Hand-over from the customer visit

The customer sells to people who fly small drones through video goggles, in halls, parks and car parks. They want a ready-built 2.5-inch FPV quadcopter for freestyle flying, for pilots who don't want to build their own. They expect to sell 10,000 a year. It is a mid-priced product: cost matters, but a craft that breaks in its first week costs them more.

What it has to do:
- Fly on the pilot's own two-cell pack: 7.4 V, 450 mAh, 30 g, 58 x 18 x 12 mm, with an XT30 plug. Packs of 17 x 11.5 mm section must also hold.
- Weigh no more than 80 g without the pack.
- Lift at least four times its take-off weight, and hover for five minutes.
- Fit a case pocket of 175 x 175 x 60 mm, pack out, with the propellers on and standing at any angle.
- Survive a landing on one motor, 20 N upward. Pilots also yank the pack off its plug, so allow 25 N there.
- Often end up on its back. Antennas and lens should come through that.

The video system is already chosen. Its board is 30 x 30 mm with M2 holes at 25.5 mm, gives off 5 W and has USB-C on its left edge. The camera is 13.4 mm wide and 12.4 mm high, with M2 threads in its sides. The pilot sets its angle by hand, at least from 20 to 40 degrees. The picture must not show rotor shake. Control is by 2.4 GHz radio.

The video board's USB socket and the set-up socket must be reachable with all covers on. A club workshop must be able to change a motor with hex keys and a soldering iron.

The maker is a plastics moulder with a small electronics bench. Its presses take moulds with two side slides at most, and assembly is by hand.

The designer's answer:

## What the limits add up to

At the limits, the craft takes off at 80 + 30 = 110 g, or 1.08 N. Four times that is 4.3 N, so each rotor must give about 1.08 N. The structure has two load cases: 20 N up on one motor, about twenty times the flying weight, and 25 N rearward on the plug.

Positions below are from the middle of the four motors, with the nose to -x. Heights are from the underside of the frame.

## Choices that fix the layout

| Question | Option | Outcome |
|---|---|---|
| Rotor spacing | 74 mm square | Blade tips pass 5 mm from the centreline; the camera needs 6.7 mm. Out |
| | 94 mm square | Clears the body, but each motor sits 7 mm further from the centre and bends its arm more. Out |
| | 74 mm long, 94 mm wide | Tips clear each other by 10 mm and the nose by 3.7 mm. Chosen |
| Airframe | Cut carbon sheet | Stiff, but seats, pegs and plug bed become extra parts, and it conducts beside the antennas. Out |
| | One moulded tub | Twelve motor wires must be threaded in before soldering. Out |
| | Moulded plate, then a deck over it | Wires are laid and soldered in the open. Chosen |
| Pack | Lengthwise underneath | Covers x = ±29 and hides the set-up socket at -14.4. Out |
| | Crosswise underneath | Leaves the socket free; its corners stay 33 mm from the rotor axes, outside the 32 mm blades. Chosen |
| Rotor shake | Rubber under each motor | The rubber must carry 20 N and lets the thrust line tilt. Out |
| | Camera and video board on one sprung cradle | Rubber carries only about 10 g. Chosen |

## An arm for a one-motor landing

The arm runs free for 36 mm from the motor's axis to the body, so its root sees 20 × 36 = 720 N·mm. A flat arm of 7 x 3 mm has a section modulus of 10.5 mm³ and reaches 69 MPa. A keel that grows to 1.2 mm deep raises the modulus to about 17 mm³ and brings the stress to about 43 MPa. It also more than doubles the stiffness there. Moist PA6-GF30 breaks at around 100 MPa.

Stiffness is the weaker side. The frame's first two modes are estimated at 150 and 260 Hz, still to be tested. The rotors turn at about 240 Hz in hover and 517 Hz at full throttle, so they pass through or near these modes. I buy motors and propellers balanced and isolate what is sensitive, but this stays open: the dampers' own frequency is to be worked out, and keels or dampers must change if shake gets through.

## Isolating gyro and picture

The controller, which carries the gyro, sits on four grommets. Steel spacers through them take the screw clamping, so the rubber is not crushed.

The cradle stands on four silicone dampers outside the video board's corners. Posts on the deck stop its sway after 0.6 to 0.7 mm, and two canopy ribs stop its front ears after 0.6 mm of lift. Without them, plugging in USB could pull the dampers out.

The camera is clamped between the cradle's cheeks by its two side screws. The pilot turns it against their friction, and ribs end the travel at 15 and 45 degrees.

## Thrust, torque and current

Four bought 1103 outrunners of 7,000 rpm/V drive the propellers directly. Each gives about 1.1 N at 31,000 rpm.

| Per rotor | Needed | Available |
|---|---|---|
| Thrust | 1.08 N | 1.1 N, if the pack holds 7.1 V |
| Torque, full throttle at 6 A | (6 - 0.4) × 1.36 = 7.6 mN·m | 6.3 at the rated 5 A, 11.7 at the 9 A peak |
| Torque, hover | about 1.7 mN·m | the same |

Full throttle is therefore for bursts. Two 1.5 x 4 x 2 mm ball bearings in each motor carry the shaft. There is no gearbox, brake or encoder: the speed controller brakes the motor and reads its position from the idle phase.

Four motors and the video unit draw 4 × 6 + 0.7 = 24.7 A. The XT30 is rated 15 A, with 30 A peak, so the controller measures the current and holds it to 30 A. There is no fuse.

## Pack and plug

A TPU strap pulls the pack against two rails under the plate. The strap's inner path is 2 × 11.6 + 17.7 = 40.9 mm. An 18 x 12 pack below 1.2 mm rails needs 44.4 mm, which stretches it about 9 %. The 11.5 mm pack still pushes the strap's floor down by 1.1 mm.

The plug lies in a bed in the plate, under a tail bracket. A 0.55 mm sill on each overlaps the shroud's rim. Each takes 12.5 N over about 7 mm² in shear, under 2 MPa.

## Wiring

- Three 1 mm wires run from each motor in a flat sleeve along the arm, under a sloping cover, to pads on top of the controller. They are soldered, because no plug of this size bears 9 A.
- Two 18 AWG battery leads pass under a bridge at the back of the deck. A 220 µF capacitor sits just ahead of the plug.
- The camera's coaxial lead makes one loose turn that pays out as it tilts. The video antenna's lead has slack, so the canopy lifts off with it.

## Pieces and how they are made

At 10,000 a year, moulds pay for every plastic piece.

| Piece | Material | Process and what it asks |
|---|---|---|
| Frame plate | PA6-GF30 | Moulded; parted at the underside, sprue on its own pad under the deck |
| Deck | PA6-GF30 | Moulded; every wire way opens downward |
| Cradle | PA6-GF30 | Moulded; one slide for each pivot hole |
| Tail bracket | PA6-GF30 | Moulded; one slide for each antenna lug |
| Canopy | PC-ABS | Moulded with two slides; the slanting antenna seat is drilled |
| Fins, lens hood, capacitor collar, strap | TPU | Moulded; these bend, grip or snap |
| Flight controller | FR4 | Circuit board, placed and reflowed |

Motors, propellers, video unit, camera, antennas, plug, dampers and screws are bought. Propeller screws use nylon patches, because liquid thread lock attacks polycarbonate.

## Building and repairing it

1. Screw the motors to the plate and stick down their sleeves.
2. Set in the controller, the plug with its leads already soldered in, and the collar with its capacitor. Solder the leads of motors, plug and capacitor to the controller.
3. Lower the deck and screw through from below. Add strap, tail bracket and radio antenna.
4. Button on the loaded cradle and plug in its harness.
5. Fit the canopy with its fins and antenna, then the propellers.

To change a motor, take off its propeller and the canopy and unbutton the cradle. The solder pads then lie open, and the wires draw out through cover and sleeve.

## Check against the brief

| Target | Verdict |
|---|---|
| 80 g without pack | Met on estimate: 62 g budgeted, nearer 69 g when the pieces are added up, which leaves 11 g for leads, solder and the controller's chips |
| Four times take-off weight | Not shown: 4.4 N against 0.97 N at 99 g is 4.5; at 110 g it is 4.1. But 31,000 rpm at 6 A takes 7.1 V, which leaves 0.3 V for the pack's sag. Thrust to be tested on a pack; if it is short, motor or propeller must change |
| Five minutes' hover | To be tested: 0.45 Ah × 80 % / 3.5 A gives 6.2 min |
| 175 x 175 x 60 mm | Met: 138 x 158 x 48.5 mm over swept blades, strap and fins |
| 20 N on one motor | Arm met by calculation, 43 MPa at its root against around 100; the motor's screws and bearings to be drop-tested |
| 25 N on the plug | Met by calculation at both sills, under 2 MPa, and at the bracket's screws: about 9 N each over 4 mm of thread is under 1 MPa. The plastic bears some 50 in shear |
| Both pack sizes | Both stretch the strap, by 9 and 4 %. Only grip holds the pack endways, so its loss as the TPU creeps is to be worked out, and crashes are to be tested |
| Landing on its back | Fin tips stand at 35.7 mm, the antenna near 25 mm; hood and fins to be tested. The lens glass stands 1.7 mm out of the hood's ring, which must grow if the glass strikes |
| Camera 20 to 40 degrees | Met: 15 to 45 |
| No rotor shake in the picture | To be tested, given the frame's modes |
| 5 W under the canopy | Scoop and louvres provided; temperature to be tested |
| USB with covers on | Met: video socket below the canopy's edge, set-up socket through the plate |
| 2.4 GHz control | Receiver on the controller, rod antenna at the tail; range to be tested |
| Motor change with hand tools | Met: hex screws throughout, pads open from above |
| Two slides at most | Met: two each on canopy, cradle and tail bracket |
| Mid-priced | Not costed: moulds, bought parts and hand assembly, with its 44 screws, to be priced before release |

design.py (build123d, millimetres) builds the pieces and their assembly, and ends with product, the parts list, where each made piece names the folder of its shop programs. Its other words: bodies: what moves as one, the first standing still; joins: how the copies of a body hold; joints: a tree, each at 0 in the pose drawn; holds_by: the pair that keeps a setting, or hand, or load; stops: copies that meet at the end of a range; cables: drawn only; order: each copy with the way it comes from, and how far; show: about six seconds of the product at work; yearly: how many are made in a year; spec: the ratings, loads, sizes and flows of such a product; turn: leaves its place by turning; drives: what moves each axis; tools: tool points with their payload; balances: it walks, flies, swims or balances. Part 1 of 2:

FILE: design.py
"""2.5-inch FPV quadcopter. The nose points to -x; heights are taken from the underside of the frame plate."""

import functools
import math

from build123d import *


DRAFT = 1  # degrees, on moulded walls
SHUT_OFF = 3  # degrees, on the edges of openings where the mould's halves close on each other
SIDES = (-1, 1)  # left, right
UP, AHEAD = (Align.CENTER, Align.CENTER, Align.MIN), (Align.MIN, Align.CENTER, Align.MIN)

# Rotor layout
MOTOR_X, MOTOR_Y = 37, 47
ARM_ANGLE, ARM_W = 50, 7
CORNERS = {"front left": (-1, -1), "rear left": (1, -1), "rear right": (1, 1), "front right": (-1, 1)}
BLADE_ANGLE = {"front left": 4, "rear left": 82, "rear right": -2, "front right": 82}

# Frame plate. Outlines are (x, y, corner radius), for the right half.
PLATE_T, PLATE_EDGE_R = 3, 0.4
PAD = [(-10.8, 0, 3), (-3.8, 7.2, 2.5), (0, 5, 1.5), (3.6, 7.2, 2.5), (7.2, ARM_W / 2, 3)]  # from the motor's axis toward the body
PLATE_NOSE = [(-29.4, 13.2, 2.5), (-13.7, 13.2, 4)]
PLATE_SIDE = [(-10.1, 20.5, 3), (0, 20.5, 2), (0, 17.1, 0.6), (7.3, 17.1, 5)]
PLATE_TAIL = [(17, 17.2, 2.5), (29.2, 8, 3), (31.8, 8, 2), (34, 10.3, 2), (40.6, 10.3, 2.5), (44.3, 5.4, 1)]
PLATE_WINDOWS = [(0, 0, 17, 19, 3), (-26, 0, 3, 11, 1.4), (24.3, 0, 11.4, 9, 2.5), *[(-21, s * 7.4, 4.6, 7, 2) for s in SIDES]]  # x, y, length, width, radius
KEEL_H, KEEL_W, KEEL_FLANK = 1.2, 6.2, 0.8
KEEL = [(6.5, 0.05), (12, 0.5), (30, KEEL_H), (45.5, KEEL_H)]  # under each arm, deepest where it bends most; from the motor's axis, depth
RAIL_Y, RAIL_L, RAIL_W, RAIL_RAMP = 13.4, 19, 1.8, 25  # the keels of each side meet in a rail, which the pack is pulled against
MOTOR_PEGS, PEG_H = [(-4.9, 0, 2.9), (0, -4.05, 1.3), (0, 4.05, 1.3)], 0.6  # x, y, diameter; they stand in the hollows of the motor's foot, and leave one for its leads
MOTOR_SINK, STACK_SINK, CANOPY_SINK = 1, 0.8, 1.4  # screw heads are sunk into the underside
SHAFT_RELIEF_D = 3.6  # room for the shaft's clip
SPRUE_AT, SPRUE_PAD_D = (17.6, 7.5), 3  # the sprue is cut off on a pad that nothing seats on, under the deck
M2_CLEAR, M2_PILOT, M16_CLEAR, M16_PILOT = 2.2, 1.7, 1.8, 1.3

# Stack: both boards have the 25.5 x 25.5 M2 pattern; the controller is turned 45 degrees
STACK_X, STACK_PITCH = -2.6, 25.5
STACK_R = STACK_PITCH / math.sqrt(2)
SIDE_BOSSES = [(STACK_X, s * STACK_R) for s in SIDES]
END_BOSSES = [(STACK_X + s * STACK_R, 0) for s in SIDES]
BOARD_HOLES = [(a * STACK_PITCH / 2, b * STACK_PITCH / 2) for a in SIDES for b in SIDES]
VIDEO_HOLES = [(STACK_X + x, y) for x, y in BOARD_HOLES]

# Deck
WALL = 1.1
DECK_Z, DECK_T, FENCE_TOP = 6.5, 1, 9.5
BOSS_D, BOSS_FOOT_D, BOSS_FOOT, BOSS_WAIST, BOSS_TOP = 4, 3.7, 6.9, 9.2, 11
FENCE = [(-21.9, 7, 2), (-11.5, 19.3, 2.5), (2, 19.3, 2), (4, 17.4, 1), (7.4, 17.4, 2), (16.7, 7, 2)]
POST_X, POST_Y, POST_D, POST_TOP = (-26.8, 21.6), 10.5, 4, 8.6
POSTS = [(x, s * POST_Y) for x in POST_X for s in SIDES]
POST_SPIGOT_D, LEG_SPIGOT_D, SPIGOT_L, SPIGOT_PLAY = 3.2, 2.8, 0.5, 0.1  # tapered; they locate the deck on the plate, and the canopy on the deck
DAMPER_X, DAMPER_Y = 18.2, 12.8  # from the stack's centre
DAMPERS = [(STACK_X + a * DAMPER_X, b * DAMPER_Y) for a in SIDES for b in SIDES]
SEATS = [[(-26.8, 9), (-26.8, 12.2), (-24.9, 12.2, 0.8), (-23.6, 15.6, 2.4), (-14.2, 15.6), (-21.3, 7.1), (-23.4, 9)],
         [(21.6, 9), (21.6, 12.2), (19.6, 12.2, 0.8), (18.4, 16.6, 2.4), (7.6, 16.6), (16.1, 7.1), (18.2, 9)]]
SKIRTS = [[(-25.6, 12.2), (-24.9, 12.2, 0.6), (-23.6, 15.6, 2.4), (-18.4, 15.6)], [(20.4, 12.2), (19.6, 12.2, 0.6), (18.4, 16.6, 2.4), (15, 16.6)]]
SKIRT_Z = 5
COVER = [(25.5, 5.4), (35.5, 7.4), (38, 8.7), (44, 8.9)]  # from the motor's axis, top
COVER_W, COVER_R, COVER_WALL, COVER_ARCH = 6.6, 1.2, 0.9, (31, 37.3)
NOSE_X, CHIN_W, CHIN_R = -41.3, 20.2, 4
CHIN_FLOOR = [(-42, 5.3), (-31.4, 1.7), (-29.6, 1.7)]  # x, z
CHIN_NOTCH_W, CHIN_NOTCH_Z = 13.4, 7.2
TAIL_WALL = [(22.4, 9.8), (24.4, 8), (33.8, 8)]
TAIL_WALL_TOP = 7.3
LEAD_ARCH, LEAD_BRIDGE_TOP = [(2.1, 6), (2.3, 8.6, 0.5), (6.2, 8.6, 1), (6.4, 6)], 10.8  # y, z; the fence bridges the battery's and the capacitor's leads
SWAY, SWAY_STOPS = 0.6, [(-21.3, 3.7, 1.2, 2.2), (15.2, 8.2, 2.4, 1.6)]  # how far the cradle floats; x, y, length and width of the posts that stop it
LIFT_STOP = (-20, 8.5, 1.4)  # x, inner face and length of the canopy's ribs over the cradle's front ears

# Sprung cradle, video unit and camera
CRADLE_Z, CRADLE_T, CRADLE_BOSS_Z = 12, 1.2, 11.4
CRADLE_TOP = CRADLE_Z + CRADLE_T
CRADLE = [(-20, 5.4), (-24.6, 5.4), (-24.6, 7.6), (-21.8, 7.6, 0.5), (-21.2, 10.2, 0.5), (-23.6, 12.8, 1.2), (-21, 15.8, 0.8), (-17.6, 13.4, 1), (-14, 13), (-12, 12.4, 1),
          (7, 12.4, 1), (9, 13), (12.4, 13.4, 1), (15.8, 15.8, 0.8), (18.6, 12.8, 1.2), (16.2, 9.6, 1.2), (13.4, 9.6, 0.3), (13.4, 7.2, 0.5), (11.4, 6, 0.5)]
CRADLE_WINDOW, CHEEK_T, CHEEK_R, CHEEK_END = 21.6, 0.9, 2.8, -18.2
DAMPER_NECK_D, DAMPER_BULB_D, DAMPER_WAIST_D, DAMPER_HEAD_D, DAMPER_HEAD_T = 2.2, 4.2, 2.8, 3.2, 0.6
VIDEO_W, VIDEO_T, SHIELD_W, SHIELD_H = 30, 1.2, 20, 2
USB_X, USB_W, USB_H, USB_L = 4.3, 8.9, 3.2, 7  # USB-C receptacle, from the stack's centre
EYELET_D, EYELET_RIM_D, EYELET_DROP = 2.7, 3.7, 0.8  # M2 solder nuts, which stand out under the board
VIDEO_CHIPS = [(-0.9, -13.9, 0.8, 1.6, 0.6), (-0.9, -11.9, 0.8, 1.6, 0.6), (9.6, -14.1, 0.9, 1, 0.5), (9.6, -12.4, 0.9, 1.6, 0.7), (11.6, -9.6, 1.6, 1, 0.7), (13.8, -9.8, 1, 1.6, 0.5),
               (-11, -10, 1.6, 0.8, 0.6), (-13.4, -9.6, 1, 1, 0.5), (0.8, -14.3, 2, 1.2, -0.7), (7.2, -14.2, 3, 1.4, -0.9)]  # x, y, length, width, height (negative: underneath)
HARNESS_X, HARNESS_PITCH = -5.5, 1  # JST SH, six poles, from the stack's centre
PIVOT_X, PIVOT_Z, TILT, TILT_MIN, TILT_MAX = -30.3, 14.8, 20, 15, 45  # tilt range
CAMERA_W, CAMERA_H, CAMERA_BACK, CAMERA_FRONT, CAMERA_THREAD_L = 13.4, 12.4, 4, 3.5, 3  # the camera's body
LENS_D, LENS_END, GLASS_D, GLASS_RISE = 9.6, 9.6, 8.6, 1.3
STOP_Z, STOP_W = (9.6, 16.6), 1.4  # ribs that end the tilt
HOOD_T, HOOD_FRONT, HOOD_LIP, HOOD_TAIL, HOOD_BORE = 0.9, 9.2, 11.6, 2.5, 9.3

# Canopy. Hull rows: x, then (half width, height) of the roof's edge, the shoulder and the skirt.
FIN_SEAT = (8.5, 5.5, 23, 0.11, 0.36)  # a point of the flat shoulder under the fins, and its fall along x and y


def seat_z(x, y):
    x0, y0, z0, along, outward = FIN_SEAT
    return z0 - along * (x - x0) - outward * (y - y0)


def on_seat(x, y):
    return y, seat_z(x, y)


HULL = [(-29, (6.6, 25.5), (9, 20.6), (9.3, 17.4)),
        (-24.4, (7.3, 26.4), (9.7, 20.6), (10, 17.4)),
        (-17.5, (7.3, 26.4), (10.3, 20.4), (10.7, 17.6)),
        (-15.5, (7.3, 26.3), (10.9, 20.2), (11.4, 18.2)),
        (-12.2, (7.1, 25.8), (12.3, 20.2), (13.2, 19)),
        (-4, (6.9, 24.8), (12.4, 20.4), (13.5, 19.2)),
        (2, (6.6, 24), (12.4, 20.5), (13.5, 19.3)),
        (8.5, on_seat(8.5, 5.5), on_seat(8.5, 11.7), (12.6, 19.7)),
        (14.5, on_seat(14.5, 4.4), on_seat(14.5, 10.2), (10.8, 19.5)),
        (22.5, on_seat(22.5, 4.2), on_seat(22.5, 9.5), (10, 18.9)),
        (25.5, on_seat(25.5, 4.2), on_seat(25.5, 8.1), (8.6, 18.9)),
        (28, (4.2, 19.6), (6.8, 18.6), (7.4, 17.3)),
        (30.5, (4, 18), (5.7, 17.3), (6.2, 16))]
HULL_RADII = (1.6, 0.9, 0.8)
NOSE = [(0, NOSE_X, 10.1), (POST_TOP + 0.4, NOSE_X, 10.2), (10.4, NOSE_X, 11.3), (15.2, NOSE_X, 11.3), (22.4, -37.9, 11.3)]  # z, front, half width
BROW = [NOSE[-1], (23.9, -37.1, 10.7), (25.3, -36.1, 9.3), (26.2, -34.6, 7.4)]
NOSE_ROOM_W, NOSE_END = 18, -24.8
CHEEK_CREASE = [(-38, 8.6), (-24, 17.6)]  # x, z
NOSE_NOTCH = [(-45, 7), (-34.4, 7, 3), (-27.4, 2.9, 0.6)]
CHEEK_VENT = [(-24.7, 25.1, 0.2), (-22.2, 22.8, 0.4), (-24.7, 20.2, 0.2)]  # x, z
LOWER_EDGE = [(-60, POST_TOP), (-24.7, POST_TOP), (-24.5, 12.4), (-22.3, 14.8), (-18.7, 16.1), (-16.5, 16.4), (-12.6, 18.1), (-3, 18.5), (5.7, 18.5), (11.1, 18.9), (15.6, 16.4), (19.3, 12.2),
              (19.5, POST_TOP), (23.8, POST_TOP), (29.8, 13.6), (31, 15.4), (50, 15.4)]  # x, z
LEG_TOP, LEG_PILOT_DEPTH = 14, 3.6  # pilot holes
SCOOP = [(-3.2, 3.6, 28, 5.4), (8.5, 3.2, 25.6, 5), (21, 2.4, 22.6, 3.4)]  # x, half width and height of its top, half width at the roof
SCOOP_FOOT_X = -1.2
INTAKE_X, INTAKE_W = -5, 8.4
RAMP = [(-22.6, 1.6, -0.3), (-20.6, 2.4, 0.3), (-15, 2.4, 0.3), (-11, 4, 0.55), (-4.5, 4, 0.8)]  # x, half width, depth
SPINE = [(10.5, 24.6), (23.8, 28.8), (26.4, 19.6)]  # ridge's start, its peak, foot of its end wall (x, z)
SPINE_R, SPINE_LEAN, SPINE_END_T = 1.7, 9, 2
SPINE_SLOT = (17, 25, 3.4, 1)  # x, z, length, height
TAIL_BAY = (27.5, 2, 7.6)  # x, length, width
LOUVRE_X, LOUVRE_PITCH, LOUVRE_Y, LOUVRE_RUN, LOUVRE_W = -9.2, 3.9, (8.2, 11.1), 3.9, 1.3
BLISTER = [(13.8, 10.5, 18.9, 18.5), (22.5, 10.8, 19, 15.5), (30.2, 7.1, 16.9, 14.7)]  # x, half width, top, bottom
ANTENNA_AT, ANTENNA_RISE, ANTENNA_D = (28, 23.5), 17, 2.7  # x, z of the sleeve's end
ANTENNA_SEAT = (2.75, 6)  # diameter, depth from the sleeve's end

# Fins
FIN_LEAN, FIN_ROOT_Y, FIN_ROOT_Z = 29, 7, 23
FIN = [(-4, 5.4, 22.4, 1.5), (13.7, 18.7, 25.8, 0.95), (14.3, 19.8, 25.4, 0.9)]  # along the span: leading edge, trailing edge, thickness
FIN_FOOT = [(8.4, 7.7, 0.9), (10, 9.1, 1.3), (15, 9.6, 2), (23.4, 9.3, 2.2), (25.2, 7.9, 1.7), (28.5, 7.1, 1.2)]  # x, outer edge, height over the seat
TAB_X, TAB_Y, TAB_L, TAB_T, TAB_BARB = (13.6, 20.6), 6.9, 3.4, 1.2, 0.35

# Tail
XT30_X, XT30_Z, XT30_L, XT30_W, XT30_H, XT30_PITCH = 33.2, 2.15, 10.2, 10.2, 5.2, 5  # XT30 plug
XT30_AXIS = XT30_Z + XT30_H / 2
CUP_D, CUP_L, XT30_PLAY, SILL_H = 2.2, 3.4, 0.1, 0.55  # a sill on plate and bracket overlaps the rim of the plug's shroud, and takes the pull
SILL_X = XT30_X + XT30_L + XT30_PLAY
COLLAR_X, COLLAR_T, COLLAR_SLOT = 30.9, 3, 1.6
COLLAR = [(6.8, PLATE_T), (6.8, 11.2, 1.8), (4.6, 11.2, 0.3), (4.6, 13.5, 1.2)]  # y, z
CAP_D, CAP_L, CAP_Z = 6.3, 11, 9.4
BRACKET_X, BRACKET_END, BRACKET_FOOT, BRACKET_TOP = 34, 41, 4, 8.4
BRACKET = [(9.7, BRACKET_FOOT), (9.65, 5.6, 0.6), (5.6, BRACKET_TOP, 0.6)]  # y, z
BRACKET_LIP = [(40, 6.2), (42.6, 6.2, 1.5), (44.3, 4.2, 2)]
BRACKET_SCREWS, BRACKET_SEAT = [(38.3, s * 7.9) for s in SIDES], 5
BRACKET_PAD = [(34.2, 9.5, 1.2), (40.4, 9.5, 1.2)]  # on the plate, to lengthen the screws' grip
LUG = [(BRACKET_X, 8), (BRACKET_X + 0.1, 11.1), (35.5, 11.3, 1), (36.6, 14.4, 1.6), (41.1, 14.4, 1.6), (42, 8)]  # x, z
LUG_Y, LUG_T, LUG_WINDOW, LUG_BORE = 2, 1.6, 2.3, 2.85
LUG_SLIT = 1  # the antenna's lead passes through the back of the right lug
DIPOLE_X, DIPOLE_Z, DIPOLE_Y = 39.2, 11.5, (-1, 13.2)

PACK_W, PACK_H, STRAP_T, STRAP_W, STRAP_BAND, STRAP_R = 17.7, 11.6, 1.2, 9, 2.2, 2.4
STRAP_FLARE = [(3, 0, 0, 0), (STRAP_W / 2, 0.1, 0.45, 0.6), (10, 1, 1.1, 0.6)]  # lead-in at both mouths; y, and how far the outside, the inside and the floor open
STRAP_SCREW_X, STRAP_SCREW_Y, STRAP_GUSSET, STRAP_COLLAR_D, STRAP_COLLAR_H = 13.8, 9.3, 6, 3.4, 1.1
STRAP_SCREWS = [(a * STRAP_SCREW_X, b * STRAP_SCREW_Y) for a in SIDES for b in SIDES]
STRAP_FLANGE = [(8.5, 8.6), (13.4, 13.2, 2.6), (16.9, 11, 2), (16.9, 6.2, 2.6), (11.8, 5.4, 0.8)]
STAND = PACK_H + STRAP_T

# Motor 1103, 9 teeth and 12 poles, bought finished and balanced; heights from the plate's top. Inside
FOOT_R, FOOT_T, FOOT_LOBE_R, FOOT_WAIST_R = 4.5, 2, 1.8, 3.4  # 4 x M2 on a 9 mm circle
FOOT_HOLES = [(FOOT_R * math.cos(math.radians(a)), FOOT_R * math.sin(math.radians(a))) for a in range(45, 360, 90)]
TUBE_D, TUBE_TOP, TUBE_SHOULDER_D, TUBE_BORE = 5, 7.6, 5.8, 3.3
BEARING_D, BEARING_W, RACE_D = 4, 2, 2.2  # 681XZZ, 1.5 x 4 x 2
STATOR_D, STATOR_BORE, STATOR_Z, STATOR_H, TEETH, COIL_RISE = 11, 5, 3.5, 3, 9, 0.7
BELL_D, RING_BORE, RING_Z, RING_TOP = 14, 13.1, 2.9, 9.3
POLES, MAGNET_ARC, MAGNET_H, AIR_GAP = 12, 24, 3.2, 0.2
MAGNET_Z = STATOR_Z + (STATOR_H - MAGNET_H) / 2
CAP_UNDER, CAP_RIM, CAP_TOP, COMB_BORE, COMB_H = 8.2, 9.9, 10.5, 12.1, 1  # the cap's skirt is pressed into the ring, and its teeth space the magnets
CAP_SHOULDER = (6.4, 10.3)  # radius, height
WINDOW = [(9, -3.3), (4.3, -1.6, 1.3), (4.3, 1.6, 1.3), (9, 3.3)]
SHAFT_D, SHAFT_ENDS = 1.5, (-1.3, 14.2)
WASHER_T, CLIP_T, GROOVE_D, GROOVE_W, GROOVE_Z = 0.3, 0.3, 1.2, 0.35, -0.6
SLEEVE, SLEEVE_W, SLEEVE_H, SLEEVE_WALL, WIRE_D = (7.6, 27.5), 4, 1.3, 0.1, 1  # three 24 AWG ETFE wires

# Propeller 2.5 x 2 x 3, bought: T-mount hub, 1.5 bore and 2 x M2 at 5 mm. Blade rows: radius, leading edge (y, z), trailing edge (y, z), thickness
HUB_D, HUB_H, HUB_BORE_L, PROP_SCREW_PITCH = 9.2, 4.8, 4, 5
BLADE = [(3.2, (2.6, 3.9), (-2.5, 0.6), 1.6), (6.5, (4, 4.2), (-3.7, 0.4), 1.1), (10, (5, 4.3), (-4.5, 0.4), 0.9), (14, (5.3, 4.1), (-4.3, 0.5), 0.8),
         (19, (4.8, 3.5), (-3.6, 0.7), 0.7), (24, (3.9, 2.9), (-2.9, 1), 0.6), (28, (3, 2.4), (-2.3, 1.2), 0.5), (30.6, (2.3, 2.1), (-2, 1.3), 0.4), (31.9, (1, 1.9), (-1.8, 1.4), 0.3)]
CAMBER, BLADE_EDGE = 0.04, 0.15  # a four-digit NACA section with this trailing edge

# Flight controller, in its own axes; +x faces the rear right arm. Layout
BOARD_Z, BOARD_T, BOARD_W, BOARD_CORNER, GROMMET_HOLE, GROMMET_SLOT, GROMMET_D = 5.1, 1, 36, 6.9, 3.5, 1.4, 4.4
SPACER_D, SPACER_BORE, SPACER_FLANGE_D, SPACER_FLANGE_T, GROMMET_SQUEEZE = 2.6, 2.1, 3.8, 0.3, 0.15  # the stack's screws clamp through two flanged spacers in each grommet
SPACER_Z = PLATE_T - SPACER_FLANGE_T  # the lower flanges lie in the plate, and locate the controller
MOTOR_PAD_AT, MOTOR_PAD_PITCH, MOTOR_PAD_SHIFT = 16.3, 1.8, (1.1, -5.1, 5.1, -1.1)  # on top, at the four edges from +x round, each in line with its arm
BATTERY_PADS, CAPACITOR_PADS = [(6.9, -14), (14, -6.9)], [(8.8, -11.9), (11.9, -8.8)]  # plus, minus
RADIO_SOCKET_AT = (-2.2, 6.2)
SERVICE_X, SERVICE_PLAY = -14.4, 0.5  # its own USB-C receptacle looks down through the plate, ahead of the pack

# Connectors (length, width, height, floor) and leads
HARNESS_SOCKET, SOCKET_WALL, PLUG_PROUD = (4.3, 8, 2.9, 0.4), 0.5, 1
HARNESS_Y, HARNESS_BIGHT = (-11.5, -12.5), -17.2  # the sockets' mouths on controller and video unit, and the loop between them
LEAD_D, LEAD_END, COAX_D, COAX_OUT, COAX_Z, ANTENNA_L, WHIP_L = 2.2, 5.6, 0.8, 3, 1.5, 8, 5.6
LOOP_AT, LOOP_R, LOOP_PITCH = (-19.5, 18.3), 3, 1.4  # x, z; the turn of slack in the camera's lead

# Screws: thread, head diameter, head height
M2, M2_LOW, M2_WAFER, M2_WIDE, M16 = (2, 3.5, 1.2), (2, 3.5, 0.8), (2, 4, 0.5), (2, 6, 1), (1.6, 3, 1.1)
SCREWS = {"Propeller screw": (M2, 7), "Motor screw": (M2_LOW, 4), "Unit screw": (M2_WAFER, 3),  # kind and length
          "Canopy screw": (M16, 10), "Stack screw": (M2_LOW, 10), "Strap screw": (M2_WIDE, 4), "Bracket screw": (M2, 5)}


def outline(points):
    """A face through (x, y) or (x, y, corner radius)."""
    if sum(a[0] * b[1] - a[1] * b[0] for a, b in zip(points, [*points[1:], points[0]])) < 0:
        points = points[::-1]
    corners, edges, ends = [Vector(*p[:2]) for p in points], [], []
    for k, p in enumerate(points):
        here = corners[k]
        if len(p) < 3 or not p[2]:
            ends.append((here, here, None))
            continue
        a, b = (corners[k - 1] - here).normalized(), (corners[(k + 1) % len(points)] - here).normalized()
        half = math.acos(a.dot(b)) / 2
        ends.append((here + a * (p[2] / math.tan(half)), here + b * (p[2] / math.tan(half)), here + (a + b).normalized() * (p[2] / math.sin(half) - p[2])))
    for (start, end, middle), following in zip(ends, ends[1:] + ends[:1]):
        if middle is not None:
            edges.append(Edge.make_three_point_arc(start, middle, end))
        edges.append(Edge.make_line(end, following[0]))
    return Face(Wire(edges))


def both_sides(half):
    """A plan outline from its right half."""
    return [*half, *[(p[0], -p[1], *p[2:]) for p in reversed(half) if p[1]]]


def both_flanks(half):
    """A cross-section (y, z) from its right half."""
    return [*half, *[(-p[0], *p[1:]) for p in reversed(half)]]


def inset(points, by, closed=True):
    """The same line moved to its left; corner radii follow."""
    out = []
    for k, p in enumerate(points):
        ways = [(Vector(*points[j % len(points)][:2]) - Vector(*points[j - 1][:2])).normalized() for j in (k, k + 1) if closed or 0 < j < len(points)]
        a, b = (Vector(-w.Y, w.X) for w in (ways[0], ways[-1]))
        moved = Vector(*p[:2]) + (a + b) * (by / (1 + a.dot(b)))
        radius = [max(p[2] - math.copysign(1, a.cross(b).Z) * by, 0.2)] if len(p) > 2 and p[2] else []
        out.append((moved.X, moved.Y, *radius))
    return out


def strip(line, thickness):
    """The outline of a wall on the left of a line."""
    return [*line, *reversed(inset(line, thickness, closed=False))]


def side_view(points, y=0):
    return Plane.XZ.offset(-y) * outline(points)


def section(points, x):
    return Plane.YZ.offset(x) * outline(points)


def plan(points, z):
    return Pos(0, 0, z) * outline(points)


def lean(height, angle=DRAFT):
    return height * math.tan(math.radians(angle))


def turned(profile):
    """A solid of (radius, z) revolved about the z axis."""
    return Solid.revolve(side_view(profile), 360, Axis.Z)


def spigot(d, z, play=0):
    """A tapered spigot that hangs from height z, or with `play` its seat."""
    r = (d + play) / 2
    return turned([(0, z - SPIGOT_L), (r - lean(SPIGOT_L, 10), z - SPIGOT_L), (r, z), (r, z + 0.2), (0, z + 0.2)])


def arm_place(corner):
    """On the motor's axis at the plate's underside, +x along the arm toward the body."""
    a, b = corner
    return Location((a * MOTOR_X, b * MOTOR_Y, 0), (0, 0, math.degrees(math.atan2(-b * math.sin(math.radians(ARM_ANGLE)), -a * math.cos(math.radians(ARM_ANGLE))))))


ARMS = [arm_place(corner) for corner in CORNERS.values()]


def at(place, x, y=0, z=0):
    return tuple((place * Pos(x, y, z)).position)


# ---------------------------------------------------------------- airframe

def plate_outline():
    def pad(corner):
        around = [*reversed(PAD[1:]), PAD[0], *[(x, -y, r) for x, y, r in PAD[1:]]]
        return [(*at(arm_place(corner), x, -y)[:2], r) for x, y, r in around]

    return outline(both_sides([*PLATE_NOSE, *pad((-1, 1)), *PLATE_SIDE, *pad((1, 1)), *PLATE_TAIL]))


def make_frame_plate():
    with BuildPart() as plate:
        extrude(plate_outline(), PLATE_T, taper=DRAFT)
        fillet(plate.edges().group_by(Axis.Z)[-1], PLATE_EDGE_R)
        extrude(plan(both_sides(BRACKET_PAD), PLATE_T), BRACKET_FOOT - PLATE_T)
        with Locations((*SPRUE_AT, PLATE_T)):
            Cone(SPRUE_PAD_D / 2, SPRUE_PAD_D / 2 - lean(BRACKET_FOOT - PLATE_T, 15), BRACKET_FOOT - PLATE_T, align=UP)
        # Keels and rails underneath
        with BuildPart(mode=Mode.PRIVATE) as keel:
            loft([section(both_flanks([(KEEL_W / 2 - KEEL_FLANK * (deep + 0.1) / KEEL_H, -deep), (KEEL_W / 2, 0.1)]), x) for x, deep in KEEL], ruled=True)
        with Locations(*ARMS):
            add(keel.part)
        rail = both_flanks([(RAIL_W / 2, -KEEL_H), (RAIL_W / 2 + lean(KEEL_H + 0.1, 90 - RAIL_RAMP), 0.1)])
        extrude([section([(side * RAIL_Y + y, z) for y, z in rail], 0) for side in SIDES], RAIL_L / 2, both=True)
        with BuildSketch():  # collars that the strap's screws seat on
            with Locations(*STRAP_SCREWS):
                Circle(STRAP_COLLAR_D / 2)
        extrude(amount=-STRAP_COLLAR_H)
        for x, y, d in MOTOR_PEGS:
            with Locations(*ARMS), Locations((x, y, PLATE_T)):
                Cone(d / 2, d / 2 - lean(PEG_H, 15), PEG_H, align=UP)
        with BuildSketch():
            for x, y, length, width, radius in PLATE_WINDOWS:
                with Locations((x, y)):
                    RectangleRounded(length, width, radius)
            with Locations((SERVICE_X, 0)):
                RectangleRounded(USB_H + 2 * SERVICE_PLAY, USB_W + 2 * SERVICE_PLAY, 1.8)
            with Locations(*ARMS):
                Circle(SHAFT_RELIEF_D / 2)
                with Locations(*FOOT_HOLES):
                    Circle(M2_CLEAR / 2)
            for places, d in ((POSTS, M16_CLEAR), (SIDE_BOSSES + END_BOSSES, M2_CLEAR), (BRACKET_SCREWS + STRAP_SCREWS, M2_PILOT)):
                with Locations(*places):
                    Circle(d / 2)
        extrude(amount=BRACKET_FOOT, both=True, mode=Mode.SUBTRACT)
        feet = [at(arm, x, y)[:2] for arm in ARMS for x, y in FOOT_HOLES]
        for places, (_, head, _), depth in ((feet, M2_LOW, MOTOR_SINK), (SIDE_BOSSES + END_BOSSES, M2_LOW, STACK_SINK), (POSTS, M16, CANOPY_SINK)):  # counterbores
            with Locations(*places):
                Cylinder(head / 2 + 0.1, 2 * depth, mode=Mode.SUBTRACT)
        # Seats of the deck's posts and the controller's spacers
        with Locations(*POSTS):
            add(spigot(POST_SPIGOT_D, PLATE_T, SPIGOT_PLAY), mode=Mode.SUBTRACT)
        with Locations(*[(x, y, SPACER_Z) for x, y in SIDE_BOSSES + END_BOSSES]):
            Cone(SPACER_FLANGE_D / 2 + 0.05, SPACER_FLANGE_D / 2 + 0.2, 2 * SPACER_FLANGE_T, align=UP, mode=Mode.SUBTRACT)
        # Bed of the XT30 plug, between a shoulder that takes the push and a sill that takes the pull
        start = XT30_X - XT30_PLAY
        bed = [(start, XT30_Z), (SILL_X, XT30_Z), (SILL_X, XT30_Z + SILL_H), (SILL_X + 2, XT30_Z + SILL_H), (SILL_X + 2, BRACKET_TOP), (start, BRACKET_TOP)]
        extrude(side_view(bed), XT30_W / 2 + XT30_PLAY, both=True, mode=Mode.SUBTRACT)
    return plate.part


def fence_line(by=0):
    return inset(both_sides(FENCE)[::-1], by)


def cover_body(by=0):
    """A wire cover along its arm, or with `by` the room under it."""
    rows = [(COVER[0][0] - by, COVER[0][1] - by), *[(x, top - by) for x, top in COVER[1:-1]], (COVER[-1][0] + 2 * by, COVER[-1][1] - by)]
    flank = lambda z: COVER_W / 2 - by - lean(z - PLATE_T)
    return Solid.make_loft([section(both_flanks([(flank(1 - by), 1 - by), (flank(top), top, max(COVER_R - by, 0.4))]), x).outer_wire() for x, top in rows], ruled=True)


def cover_arch(rise=0):
    """What is cut away under a wire cover."""
    start, end = COVER_ARCH
    edge = [(20, 0), (20, PLATE_T + rise), (start, PLATE_T + rise), (end, DECK_Z + 0.3 + rise), (46, DECK_Z + 0.3 + rise), (46, 0)]
    return Solid.extrude(side_view(edge, -ARM_W), (0, 2 * ARM_W, 0))


def lead_arches(by=0):
    """The ways of the battery's and the capacitor's leads under the back of the fence."""
    return [Solid.extrude(section([(side * y, *rest) for y, *rest in inset(LEAD_ARCH, by, closed=False)], FENCE[-1][0] - 2 * WALL), (3 * WALL, 0, 0)) for side in SIDES]


def chin_body(by=0):
    """The tub under the camera, or with `by` its room."""
    end = POST_X[0] + by
    with BuildPart() as chin:
        extrude(plan(both_sides([(NOSE_X + by, CHIN_W / 2 - by, CHIN_R - by), (end, CHIN_W / 2 - by)]), POST_TOP + by), -POST_TOP, taper=DRAFT)
        floor = [(x, z + by * 1.1) for x, z in CHIN_FLOOR]
        heel = [(floor[-1][0], PLATE_T), (end + 1, PLATE_T)] if not by else [(floor[-1][0], floor[-1][1] - 2 * by), (end + 1, floor[-1][1] - 2 * by)]
        extrude(side_view([(floor[0][0], -1), *floor, *heel, (end + 1, -1)]), CHIN_W, both=True, mode=Mode.SUBTRACT)
    return chin.part


def make_deck():
    with BuildPart() as deck:
        # Wire covers, sloping down onto the arms
        for arm in ARMS:
            add(arm * cover_body().cut(cover_arch()))
        extrude(outline(fence_line(WALL / 2)), BOSS_TOP, mode=Mode.SUBTRACT)
        # Fence round the controller, with a boss over each grommet
        with BuildSketch(Plane.XY.offset(DECK_Z)):
            add(outline(fence_line()))
            add(outline(fence_line(WALL)), mode=Mode.SUBTRACT)
        extrude(amount=FENCE_TOP - DECK_Z)
        bridge = [(LEAD_ARCH[-1][0] + 0.5, DECK_Z), (LEAD_ARCH[-1][0] + 0.4, FENCE_TOP), (LEAD_ARCH[-1][0] - 0.6, LEAD_BRIDGE_TOP, 1)]
        extrude(section(both_flanks(bridge), FENCE[-1][0]), WALL, dir=(-1, 0, 0))
        with Locations(*SIDE_BOSSES, *END_BOSSES):
            add(turned([(0, BOSS_FOOT), (BOSS_FOOT_D / 2, BOSS_FOOT), (BOSS_D / 2, BOSS_WAIST), (BOSS_D / 2 - 0.1, BOSS_TOP, 0.3), (0, BOSS_TOP)]))
        # Posts that stop the cradle before it meets the canopy or strains its dampers
        for side in SIDES:
            for x, y, length, width in SWAY_STOPS:
                with BuildSketch(Plane.XY.offset(CRADLE_TOP)):
                    with Locations((x, side * y)):
                        RectangleRounded(length, width, 0.3)
                extrude(amount=DECK_Z - CRADLE_TOP, taper=-DRAFT / 2)
        # Damper seats with their skirts, and the tail walls
        for side in SIDES:
            for seat, skirt, turn in zip(SEATS, SKIRTS, (-1, 1)):
                extrude(plan([(x, side * y, *r) for x, y, *r in seat], DECK_Z), DECK_T)
                extrude(plan([(x, side * y, *r) for x, y, *r in strip(skirt, turn * COVER_WALL)], SKIRT_Z), DECK_Z - SKIRT_Z)
            extrude(plan([(x, side * y) for x, y in strip(TAIL_WALL, -WALL)], TAIL_WALL_TOP), PLATE_T - TAIL_WALL_TOP, taper=DRAFT / 2)
        # Chin
        with BuildPart():
            add(chin_body())
            add(chin_body(WALL), mode=Mode.SUBTRACT)
            with Locations((NOSE_X, 0, CHIN_NOTCH_Z)):
                Box(2 * CHIN_R, CHIN_NOTCH_W, POST_TOP, align=(Align.CENTER, Align.CENTER, Align.MIN), mode=Mode.SUBTRACT)
        # Posts that the canopy stands on
        waist = DECK_Z + DECK_T / 2
        with Locations(*POSTS):
            add(turned([(0, PLATE_T), (POST_D / 2 - lean(waist - PLATE_T), PLATE_T), (POST_D / 2, waist), (POST_D / 2 - lean(POST_TOP - waist), POST_TOP), (0, POST_TOP)]))
            add(spigot(POST_SPIGOT_D, PLATE_T))
            add(spigot(LEG_SPIGOT_D, POST_TOP, SPIGOT_PLAY), mode=Mode.SUBTRACT)
        # Every lead has a way that is open below, so the deck goes on over the finished wiring and lifts off it
        add([*(arm * cover_body(COVER_WALL) for arm in ARMS), *lead_arches()], mode=Mode.SUBTRACT)
        with Locations(*[(x, y, BOSS_FOOT) for x, y in SIDE_BOSSES + END_BOSSES]):  # room for the grommets
            Cylinder(GROMMET_D / 2 + 0.15, 1, align=(Align.CENTER, Align.CENTER, Align.MAX), mode=Mode.SUBTRACT)
        with BuildSketch():
            for places, d in ((POSTS, M16_CLEAR), (SIDE_BOSSES + END_BOSSES, M2_PILOT), (DAMPERS, DAMPER_NECK_D)):
                with Locations(*places):
                    Circle(d / 2)
        extrude(amount=BOSS_TOP, mode=Mode.SUBTRACT)
    return deck.part


def stop_rib():
    """The side view of the rib that the camera's back meets at either end of its tilt."""
    face = lambda tilt, z: (PIVOT_X + (CAMERA_BACK + (z - PIVOT_Z) * math.sin(math.radians(tilt))) / math.cos(math.radians(tilt)), z)
    middle, reach = math.radians(TILT_MIN + TILT_MAX) / 2, CAMERA_BACK / math.cos(math.radians(TILT_MAX - TILT_MIN) / 2)
    low, high = face(TILT_MIN, STOP_Z[0]), face(TILT_MAX, STOP_Z[1])
    return [low, (PIVOT_X + reach * math.cos(middle), PIVOT_Z - reach * math.sin(middle)), high, (high[0] + 0.9, high[1]), (high[0] + 1, CRADLE_Z), (low[0] + 1.3, low[1])]


def make_cradle():
    inner = CAMERA_W / 2
    with BuildPart() as cradle:
        with BuildSketch(Plane.XY.offset(CRADLE_Z)):
            add(outline(both_sides(CRADLE)))
            with Locations((STACK_X, 0)):
                RectangleRounded(CRADLE_WINDOW, CRADLE_WINDOW, 1, mode=Mode.SUBTRACT)
        extrude(amount=CRADLE_T)
        with BuildSketch(Plane.XY.offset(CRADLE_BOSS_Z)):  # bosses under the video unit
            with Locations(*VIDEO_HOLES):
                Circle(BOSS_D / 2 + 0.25)
        extrude(amount=CRADLE_TOP - CRADLE_BOSS_Z)
        with Locations(*[(x, y, CRADLE_TOP) for x, y in VIDEO_HOLES]):  # they locate its nuts
            Cylinder(EYELET_D / 2 + 0.1, 2 * (EYELET_DROP + 0.15), mode=Mode.SUBTRACT)
        # Cheeks that clamp the camera, and the ribs that end its tilt
        back = stop_rib()[3]
        cheek = [(PIVOT_X - CHEEK_R, CRADLE_Z, 2), (PIVOT_X - CHEEK_R + 0.2, PIVOT_Z + CHEEK_R, 2.4), (back[0] - 2, PIVOT_Z + CHEEK_R, 1), back, (CHEEK_END, CRADLE_TOP), (CHEEK_END, CRADLE_Z)]
        for side in SIDES:
            extrude(side_view(cheek, side * inner), CHEEK_T, dir=(0, side, 0))
            extrude(side_view(stop_rib(), side * inner), STOP_W, dir=(0, -side, 0))
        with BuildSketch(Plane.XZ):
            with Locations((PIVOT_X, PIVOT_Z)):
                Circle(M2_CLEAR / 2)
        extrude(amount=CAMERA_W, both=True, mode=Mode.SUBTRACT)
        with BuildSketch():
            for places, d in ((VIDEO_HOLES, M2_CLEAR), (DAMPERS, DAMPER_NECK_D)):
                with Locations(*places):
                    Circle(d / 2)
        extrude(amount=CRADLE_TOP, mode=Mode.SUBTRACT)
    return cradle.part


def hood_ring(by=0):
    """The hood's outline round the lens: flat on top, with chamfered shoulders."""
    high = CAMERA_H / 2 + HOOD_T - by
    return [(y, x, r) for x, y, r in both_flanks([(5 - by, -high, 1), (6.1 - by, -4.4, 1), (6.1 - by, 4, 1), (4 - by, high, 1)])]


def make_lens_hood():
    """Along +z, the camera's line of sight; +x is the camera's up."""
    with BuildPart() as hood:
        loft([plan(hood_ring(), CAMERA_FRONT), plan(hood_ring(lean(HOOD_FRONT - CAMERA_FRONT)), HOOD_FRONT)])
        low = -CAMERA_H / 2 - HOOD_T + lean(HOOD_FRONT - CAMERA_FRONT)
        lip = lambda half, z, thick: plan([(low + 0.05, -half), (low + thick, -half), (low + thick, half), (low + 0.05, half)], z)
        loft([lip(4.4, HOOD_FRONT, 1.3), lip(4.1, HOOD_LIP - 0.7, 1.2), lip(3.2, HOOD_LIP, 1.1)], ruled=True)  # bumper under the lens
        visor = lambda half, z, thick: plan([(CAMERA_H / 2, -half), (CAMERA_H / 2 + thick, 0.6 - half), (CAMERA_H / 2 + thick, half - 0.6), (CAMERA_H / 2, half)], z)
        loft([visor(4.6, CAMERA_FRONT, HOOD_T), visor(3, -HOOD_TAIL, HOOD_T - 0.2)])  # lies on the camera's top and clocks the hood
        add(turned([(0, CAMERA_FRONT), (LENS_D / 2 + 0.3, CAMERA_FRONT), (HOOD_BORE / 2, CAMERA_FRONT + 0.5), (HOOD_BORE / 2, HOOD_FRONT), (0, HOOD_FRONT)]), mode=Mode.SUBTRACT)
    return hood.part


# ---------------------------------------------------------------- canopy

def hull_body(by):
    sunk = lambda x, points, fall: (x, *[(y, z - fall) for y, z in points])  # the tail slopes steeply, so its room lies lower
    rows = [*HULL[:-2], sunk(HULL[-2][0], HULL[-2][1:], 0.2 * by), sunk(HULL[-1][0] + by, HULL[-1][1:], 0.85 * by)]
    wires = []
    for x, roof, shoulder, skirt in rows:
        line = [(skirt[0] + lean(skirt[1], 0.6), -by), (*skirt, HULL_RADII[2]), (*shoulder, HULL_RADII[1]), (*roof, HULL_RADII[0]), (0, roof[1])]
        wires.append(section(both_flanks(inset(line, by, closed=False)[:-1]), x).outer_wire())
    return Solid.make_loft(wires, ruled=True)


def nose_body(by):
    def level(z, front, half):
        half = min(half - by * 0.8, NOSE_ROOM_W / 2 + WALL - by - lean(z - POST_TOP, 0.6)) if by else half
        ends = by * (1 + lean(z - POST_TOP))
        ahead = by * (1 + lean(min(z, NOSE[-2][0]) - POST_TOP, SHUT_OFF))
        return plan(both_sides([(front + ahead, half, CHIN_R - by), (NOSE_END - ends, half, 0.4 if by else 1)]), z - by * (0.3 + 0.7 * max(z - NOSE[-1][0], 0) / (BROW[-1][0] - NOSE[-1][0]))).outer_wire()

    return Solid.make_loft([level(*row) for row in NOSE], ruled=True).fuse(Solid.make_loft([level(*row) for row in BROW], ruled=bool(by)))


def scoop_body(by, front=0):
    """The air scoop on the roof; `front` draws it out ahead."""
    (x0, *first), (x1, *second) = SCOOP[:2]
    rows = [(x0 - front, *(a - (b - a) * front / (x1 - x0) for a, b in zip(first, second))), SCOOP[1], (SCOOP[2][0] - by, *SCOOP[2][1:])]
    wires = []
    for x, half, top, foot in rows:
        drop = top - seat_z(x, FIN_SEAT[1]) + 0.4
        line = [(foot + (foot - half) * 0.7, top - 1.7 * drop - by), (half, top, 0.6), (0, top)]
        wires.append(section(both_flanks(inset(line, by, closed=False)[:-1]), x).outer_wire())
    return Solid.make_loft(wires, ruled=True)


def spine_body(by):
    """The ridge between the fins, which houses the video antenna."""
    start, peak, foot = SPINE
    rise = (peak[1] - start[1]) / (peak[0] - start[0])
    wires = []
    for x in (start[0] + 3 * by, foot[0] + 1):
        top, low, radius = start[1] + rise * (x - start[0]) - by, foot[1] - 2 - by, SPINE_R - by
        half = radius * math.tan(math.radians(45 - SPINE_LEAN / 2)) + 0.05
        wires.append(section(both_flanks([(half + lean(top - low, SPINE_LEAN), low), (half, top, radius)]), x).outer_wire())
    back, slope = by * SPINE_END_T / WALL, (foot[0] - peak[0]) / (peak[1] - foot[1])
    end = [(peak[0] - back - 3 * slope, peak[1] + 3), (foot[0] - back + 6 * slope, foot[1] - 6), (foot[0] + 6, foot[1] - 6), (foot[0] + 6, peak[1] + 3)]
    return Solid.make_loft(wires, ruled=True).cut(Solid.extrude(side_view(end, -10), (0, 20, 0)))


def roof_z(x):
    a, b = next((a, b) for a, b in zip(HULL, HULL[1:]) if b[0] >= x)
    return a[1][1] + (b[1][1] - a[1][1]) * (x - a[0]) / (b[0] - a[0])


def ramp_body(by):
    """The hollow in the roof that leads air to the scoop."""
    return Solid.make_loft([section(both_flanks([(half - 0.6 + by / 2, roof_z(x) - deep - by), (half + 1 + by / 2, roof_z(x) - deep + 2.4 - by)]), x).outer_wire() for x, half, deep in RAMP], ruled=True)


@functools.cache
def canopy_body(by=0):
    """The canopy as one solid, or with `by` the room so far inside it."""
    with BuildPart() as body:
        add(hull_body(by))
        add(ramp_body(by), mode=Mode.SUBTRACT)
        add(nose_body(by))
        add(scoop_body(by, front=by))
        add(spine_body(by))
    return body.part


def under_canopy(rise=0):
    edge = inset(LOWER_EDGE, rise, closed=False)
    return Solid.extrude(side_view([*edge, (edge[-1][0], -30), (edge[0][0], -30)], -40), (0, 80, 0))


def side_vents(side):
    """The vent behind the cheek and the slot in the spine, each drawn out sideways from inside the shell."""
    x, z, length, height = SPINE_SLOT
    slot = Plane.XZ.offset(-side * 0.5) * Pos(x, z) * Rot(0, 0, ANTENNA_RISE) * outline(both_sides([(-length / 2, height / 2, 0.45), (length / 2, height / 2, 0.45)]))
    return [Solid.extrude(face, (0, side * 8, 0)) for face in (side_view(CHEEK_VENT, side * 5), slot)]


def camera_notch(more=0):
    """It opens upward by the draft."""
    edge = both_sides(NOSE_NOTCH)[::-1]
    return Solid.make_loft([plan(inset(edge, -more - lean(z - BROW[-1][0], 0.6) - 0.1), z).outer_wire() for z in (POST_TOP - 1, BROW[-1][0] + 1)])


ANTENNA = Location((ANTENNA_AT[0], 0, ANTENNA_AT[1]), (0, 90 - ANTENNA_RISE, 0))


def canopy_moulding():
    with BuildPart() as canopy:
        add(canopy_body())
        for side in SIDES:
            # The cheek falls back below its crease
            (x0, z0), (x1, z1) = CHEEK_CREASE
            hollow = lambda y, up: side_view([(x0, z0 + up), (x1, z1 + up), (x1, 0), (x0, 0)], side * y)
            loft([hollow(CHIN_W / 2 - 0.05, -1.2), hollow(CHIN_W / 2 + 2, 0.8)], mode=Mode.SUBTRACT)
            # Blister beside the fin
            loft([section([(side * y, z) for y, z in ((half - 1.3, top + 0.6), (half, top), (half, bottom), (half - 1.3, bottom - 0.8))], x) for x, half, top, bottom in BLISTER], ruled=True)
            # Legs, each run back into the wall
            leg = [(POST_D / 2 - 0.05, POST_TOP - 1), (POST_D / 2 - 0.15, LEG_TOP, 1.2)]
            for x in POST_X:
                place = Pos(x, side * POST_Y)
                add(place * Solid.revolve(side_view([(0, POST_TOP - 1), *leg, (0, LEG_TOP)]), 180, Axis((0, 0, 0), (0, 0, side))))
                extrude(place * side_view(both_flanks(leg)), POST_D / 2, dir=(0, -side, 0))
        add(canopy_body(WALL), mode=Mode.SUBTRACT)
        add(under_canopy(), mode=Mode.SUBTRACT)
        # The scoop's mouth overhangs the intake
        mouth = [(SCOOP[0][0] - 0.3, SCOOP[0][2] + 0.4), (SCOOP_FOOT_X, roof_z(SCOOP_FOOT_X)), (SCOOP_FOOT_X, 20), (INTAKE_X, 20), (INTAKE_X, SCOOP[0][2] + 0.4)]
        with BuildPart(mode=Mode.SUBTRACT):
            extrude(side_view(mouth), INTAKE_W, both=True)
            extrude(outline(both_sides([(INTAKE_X, INTAKE_W / 2), (SCOOP[0][0] - 0.3, SCOOP[0][3] + 0.3), (0, SCOOP[0][3] + 0.3)])), 30, mode=Mode.INTERSECT)
        # Openings through the top: louvres, fin slots, camera notch, tail bay
        with BuildSketch(Plane.XY.offset(19.6)):
            for k in range(3):
                x = LOUVRE_X + k * LOUVRE_PITCH
                SlotArc(Edge.make_line((x, LOUVRE_Y[0]), (x + LOUVRE_RUN, LOUVRE_Y[1])), LOUVRE_W)
            with Locations(*[(x, TAB_Y) for x in TAB_X]):
                Rectangle(TAB_L + 0.1, TAB_T + 0.1)
            mirror(about=Plane.XZ)
        extrude(amount=10, mode=Mode.SUBTRACT)
        add(camera_notch(), mode=Mode.SUBTRACT)
        with Locations((TAIL_BAY[0], 0, 20)):
            Box(*TAIL_BAY[1:], 10, mode=Mode.SUBTRACT)
        add([vent for side in SIDES for vent in side_vents(side)], mode=Mode.SUBTRACT)
        # Ribs that keep the cradle's front ears from lifting off their dampers
        x, y, length = LIFT_STOP
        for side in SIDES:
            with BuildPart():
                extrude(plan([(x + a * length / 2, side * b) for a, b in ((-1, y), (1, y), (1, POST_Y), (-1, POST_Y))], CRADLE_TOP + SWAY), 10, dir=(0, 0, 1), taper=-DRAFT / 2)
                add(hull_body(WALL / 3), mode=Mode.INTERSECT)
        with Locations(*POSTS):
            add(spigot(LEG_SPIGOT_D, POST_TOP))
        with Locations(*[(x, y, POST_TOP - SPIGOT_L) for x, y in POSTS]):  # pilot holes
            Cone(M16_PILOT / 2 + 0.05, M16_PILOT / 2, LEG_PILOT_DEPTH + SPIGOT_L, align=UP, mode=Mode.SUBTRACT)
    return canopy.part


def make_canopy():
    with BuildPart() as canopy:
        add(canopy_moulding())
        with Locations(ANTENNA * Pos(0, 0, -ANTENNA_SEAT[1] / 2)):  # the antenna's sleeve is pushed in here from inside, whip first, and glued
            Cylinder(ANTENNA_SEAT[0] / 2, ANTENNA_SEAT[1], mode=Mode.SUBTRACT)
    return canopy.part


FIN_PLANE = Plane((0, FIN_ROOT_Y, FIN_ROOT_Z), (1, 0, 0), (0, -math.cos(math.radians(FIN_LEAN)), math.sin(math.radians(FIN_LEAN))))  # y runs out along the span


def make_right_fin():
    with BuildPart() as fin:
        # Blade: flat inside, with bevelled edges outside
        def slice_at(span, front, back, thick):
            points = [(front, 0.3), (back, 0.3), (back, -0.2), (back - 1, 0.3 - thick), (front + 1.4, 0.3 - thick), (front, -0.2)]
            return FIN_PLANE * side_view(points, span)

        loft([slice_at(*row) for row in FIN], ruled=True)
        # Foot, running out in a spur
        def foot(x, outer, high):
            z = seat_z(x, TAB_Y)
            inner = lambda up: FIN_ROOT_Y + lean(z + up - FIN_ROOT_Z, FIN_LEAN) - 0.2
            crest = min(1, (outer - inner(high)) / 2)
            return section([(inner(-1.5), z - 1.5), (outer, z - 1.5), (outer, seat_z(x, outer) + 0.5), (inner(high) + crest, z + high - 0.7 * crest), (inner(high), z + high)], x)

        loft([foot(*row) for row in FIN_FOOT], ruled=True)
        split(bisect_by=Plane(FIN_SEAT[:3], z_dir=(*FIN_SEAT[3:], 1)))
        # Barbed tabs that snap under the canopy's roof
        for x in TAB_X:
            half = TAB_L / 2
            edge = [(half, 0.4), (half, -WALL - 0.15), (half + TAB_BARB, -WALL - 0.2), (half - 0.4, -WALL - 1.4)]
            loft([side_view([(x + dx, seat_z(x + dx, y) + dz) for dx, dz in both_flanks(edge)], y) for y in (TAB_Y - TAB_T / 2, TAB_Y + TAB_T / 2)])
    return fin.part

def make_left_fin():
    with BuildPart() as fin:
        add(mirror(make_right_fin(), Plane.XZ, mode=Mode.PRIVATE))
    return fin.part


# ---------------------------------------------------------------- tail and strap

def make_capacitor_collar():
    with BuildPart() as collar:
        with BuildSketch(Plane.YZ.offset(COLLAR_X)):
            add(outline(both_flanks(COLLAR)))
            with Locations((0, CAP_Z)):
                Circle(CAP_D / 2 - 0.1, mode=Mode.SUBTRACT)
            with Locations(*[(side * XT30_PITCH / 2, XT30_AXIS) for side in SIDES]):  # it snaps down over the plug's cups once these are soldered
                Circle(CUP_D / 2, mode=Mode.SUBTRACT)
                Rectangle(COLLAR_SLOT, XT30_H, align=(Align.CENTER, Align.MAX), mode=Mode.SUBTRACT)
        extrude(amount=COLLAR_T)
        with Locations((XT30_X, 0, XT30_Z)):  # room for the back of the plug's body
            Box(COLLAR_T, XT30_W + 2 * XT30_PLAY, XT30_H + XT30_PLAY, align=AHEAD, mode=Mode.SUBTRACT)
    return collar.part


def make_tail_bracket():
    top = XT30_Z + XT30_H
    with BuildPart() as bracket:
        extrude(section(both_flanks(BRACKET), BRACKET_X), BRACKET_END - BRACKET_X)
        extrude(plan(both_sides(BRACKET_LIP), top - SILL_H), BRACKET_TOP - top + SILL_H)
        tunnel = [(XT30_W / 2 + 2 * XT30_PLAY, XT30_Z), (XT30_W / 2 + XT30_PLAY, top + XT30_PLAY)]
        extrude(section(both_flanks(tunnel), XT30_X), SILL_X - XT30_X, mode=Mode.SUBTRACT)  # what is left of the lip is the sill
        with BuildPart():  # antenna lugs
            extrude(side_view(LUG), 2 * LUG_Y, both=True)
            blades = [section([(side * LUG_Y + dy, z) for dy, z in both_flanks([(LUG_T / 2, 7), (LUG_T / 2 - lean(8), 15)])], BRACKET_X - 1) for side in SIDES]
            extrude(blades, 10, mode=Mode.INTERSECT)
        with Locations(Location((DIPOLE_X, LUG_Y, DIPOLE_Z), (90, 0, 0))):
            Cylinder(LUG_BORE / 2, 2 * LUG_Y, mode=Mode.SUBTRACT)
        with Locations((DIPOLE_X, LUG_Y, DIPOLE_Z - LUG_SLIT / 2)):
            Box(2 * LUG_BORE, 2 * LUG_Y, LUG_SLIT, align=AHEAD, mode=Mode.SUBTRACT)
        with Locations((DIPOLE_X, -LUG_Y, DIPOLE_Z)):
            Box(LUG_WINDOW, 2 * LUG_Y, LUG_WINDOW, mode=Mode.SUBTRACT)
        with BuildSketch(Plane.XY.offset(BRACKET_SEAT)):  # recesses for the screw heads
            with Locations(*[(x, y + math.copysign(2, y)) for x, y in BRACKET_SCREWS]):
                SlotCenterToCenter(4, M2[1] + 0.3, rotation=90)
        extrude(amount=BRACKET_TOP, mode=Mode.SUBTRACT)
        with Locations(*BRACKET_SCREWS):
            Cylinder(M2_CLEAR / 2, 2 * BRACKET_TOP, mode=Mode.SUBTRACT)
    return bracket.part


def strap_body(rows):
    """A trough across the craft through rows of y, half width, depth, corner radius and top; it opens upward by the draft."""
    rows = [*((-y, *rest) for y, *rest in reversed(rows)), *rows]
    return Solid.make_loft([side_view(both_flanks([(half, -deep, radius), (half + lean(deep + top), top)]), y).outer_wire() for y, half, deep, radius, top in rows], ruled=True)


def strap_tunnel(by=0):
    """The pack's room, flared at both mouths; `by` grows it."""
    rows = [(y, PACK_W / 2 + wider + by, PACK_H + lower + by, STRAP_R - STRAP_T, 1) for y, _, wider, lower in STRAP_FLARE]
    return strap_body([*rows, (rows[-1][0] + 4, *rows[-1][1:])])


def strap_width():
    """The strap's edge seen from the front: each wall spreads out toward its two screws."""
    return [(STRAP_W / 2 - lean(1, SHUT_OFF), -STAND - 1), (STRAP_W / 2 + lean(STAND - STRAP_GUSSET, SHUT_OFF), -STRAP_GUSSET), (STRAP_SCREW_Y - 1, 0)]


def make_battery_strap():
    with BuildPart() as strap:
        add(strap_body([(y, PACK_W / 2 + STRAP_T + wider, STAND, STRAP_R, -STRAP_T / 2) for y, wider, *_ in STRAP_FLARE]))
        extrude(section(both_flanks(strap_width()), 0), PACK_W, both=True, mode=Mode.INTERSECT)
        for end in SIDES:
            extrude(outline(both_sides([(end * x, *rest) for x, *rest in STRAP_FLANGE])), -STRAP_T)
        add(strap_tunnel(), mode=Mode.SUBTRACT)
        with BuildSketch(Plane.XY.offset(-PACK_H / 2)):
            RectangleRounded(PACK_W - 2 * STRAP_R, STRAP_W - 2 * STRAP_BAND, 1.5)
        extrude(amount=-STAND, mode=Mode.SUBTRACT)
        with Locations(*STRAP_SCREWS):
            Cylinder(STRAP_COLLAR_D / 2 + 0.05, 4 * STRAP_T, mode=Mode.SUBTRACT)
    return strap.part


# ---------------------------------------------------------------- motor and propeller, bought

def foot_outline():
    """Four lobes with hollows between them."""
    points = []
    for angle in range(45, 360, 90):
        lobe = Rot(0, 0, angle)
        points += [(*at(lobe, FOOT_R + FOOT_LOBE_R, side * (FOOT_LOBE_R + 0.05))[:2], FOOT_LOBE_R) for side in SIDES]
        points.append((*at(lobe, FOOT_LOBE_R + 0.05, FOOT_LOBE_R + 0.05)[:2], FOOT_WAIST_R - FOOT_LOBE_R))
    return points


def base_profile():
    seat, step, tube = BEARING_D / 2, TUBE_BORE / 2, TUBE_D / 2
    return [(seat + 0.15, 0), (TUBE_SHOULDER_D / 2, 0), (TUBE_SHOULDER_D / 2, STATOR_Z), (tube, STATOR_Z), (tube, TUBE_TOP - 0.15), (tube - 0.15, TUBE_TOP), (seat + 0.1, TUBE_TOP), (seat, TUBE_TOP - 0.1),
            (seat, TUBE_TOP - BEARING_W), (step, TUBE_TOP - BEARING_W), (step, BEARING_W), (seat, BEARING_W), (seat, 0.15)]


def make_motor_base():
    with BuildPart() as base:
        with BuildSketch():
            add(outline(foot_outline()))
            Circle(BEARING_D / 2 + 0.5, mode=Mode.SUBTRACT)
            with Locations(*FOOT_HOLES):  # tapped M2
                Circle(M2[0] / 2, mode=Mode.SUBTRACT)
        extrude(amount=FOOT_T)
        revolve(side_view(base_profile()), Axis.Z)
    return base.part


def magnet_body(inner, outer):
    return Solid.revolve(side_view([(inner, MAGNET_Z), (outer, MAGNET_Z), (outer, MAGNET_Z + MAGNET_H), (inner, MAGNET_Z + MAGNET_H)]), MAGNET_ARC, Axis.Z)


def make_bell_cap():
    with BuildPart() as cap:
        bore, rim, skirt = SHAFT_D / 2, BELL_D / 2, RING_BORE / 2
        revolve(side_view([(bore, TUBE_TOP), (RACE_D / 2, TUBE_TOP), (RACE_D / 2, CAP_UNDER), (skirt, CAP_UNDER), (skirt, RING_TOP), (rim, RING_TOP), (rim, CAP_RIM), CAP_SHOULDER, (HUB_D / 2, CAP_TOP), (bore, CAP_TOP)]), Axis.Z)
        with BuildSketch():
            with PolarLocations(0, 4, start_angle=45):  # cooling windows
                add(outline(WINDOW))
            with GridLocations(PROP_SCREW_PITCH, 0, 2, 1):  # tapped M2
                Circle(M2[0] / 2)
        extrude(amount=CAP_TOP, mode=Mode.SUBTRACT)
        add(tube(COMB_BORE, RING_BORE, MAGNET_Z + MAGNET_H - COMB_H, CAP_UNDER + 0.3))
        with PolarLocations(0, POLES):
            add(magnet_body(COMB_BORE / 2 - 0.1, skirt + 0.1), mode=Mode.SUBTRACT)
    return cap.part


def make_bell_ring():
    with BuildPart() as ring:
        with BuildSketch(Plane.XY.offset(RING_Z)):
            Circle(BELL_D / 2)
            Circle(RING_BORE / 2, mode=Mode.SUBTRACT)
        extrude(amount=RING_TOP - RING_Z)
    return ring.part


def shaft_profile():
    (low, high), r, groove = SHAFT_ENDS, SHAFT_D / 2, GROOVE_D / 2
    return [(r - 0.15, low), (r, low + 0.15), (r, GROOVE_Z), (groove, GROOVE_Z), (groove, GROOVE_Z + GROOVE_W), (r, GROOVE_Z + GROOVE_W), (r, high - 0.15), (r - 0.15, high)]


def make_motor_shaft():
    with BuildPart() as shaft:
        revolve(side_view([(0, SHAFT_ENDS[0]), *shaft_profile(), (0, SHAFT_ENDS[1])]), Axis.Z)
    return shaft.part
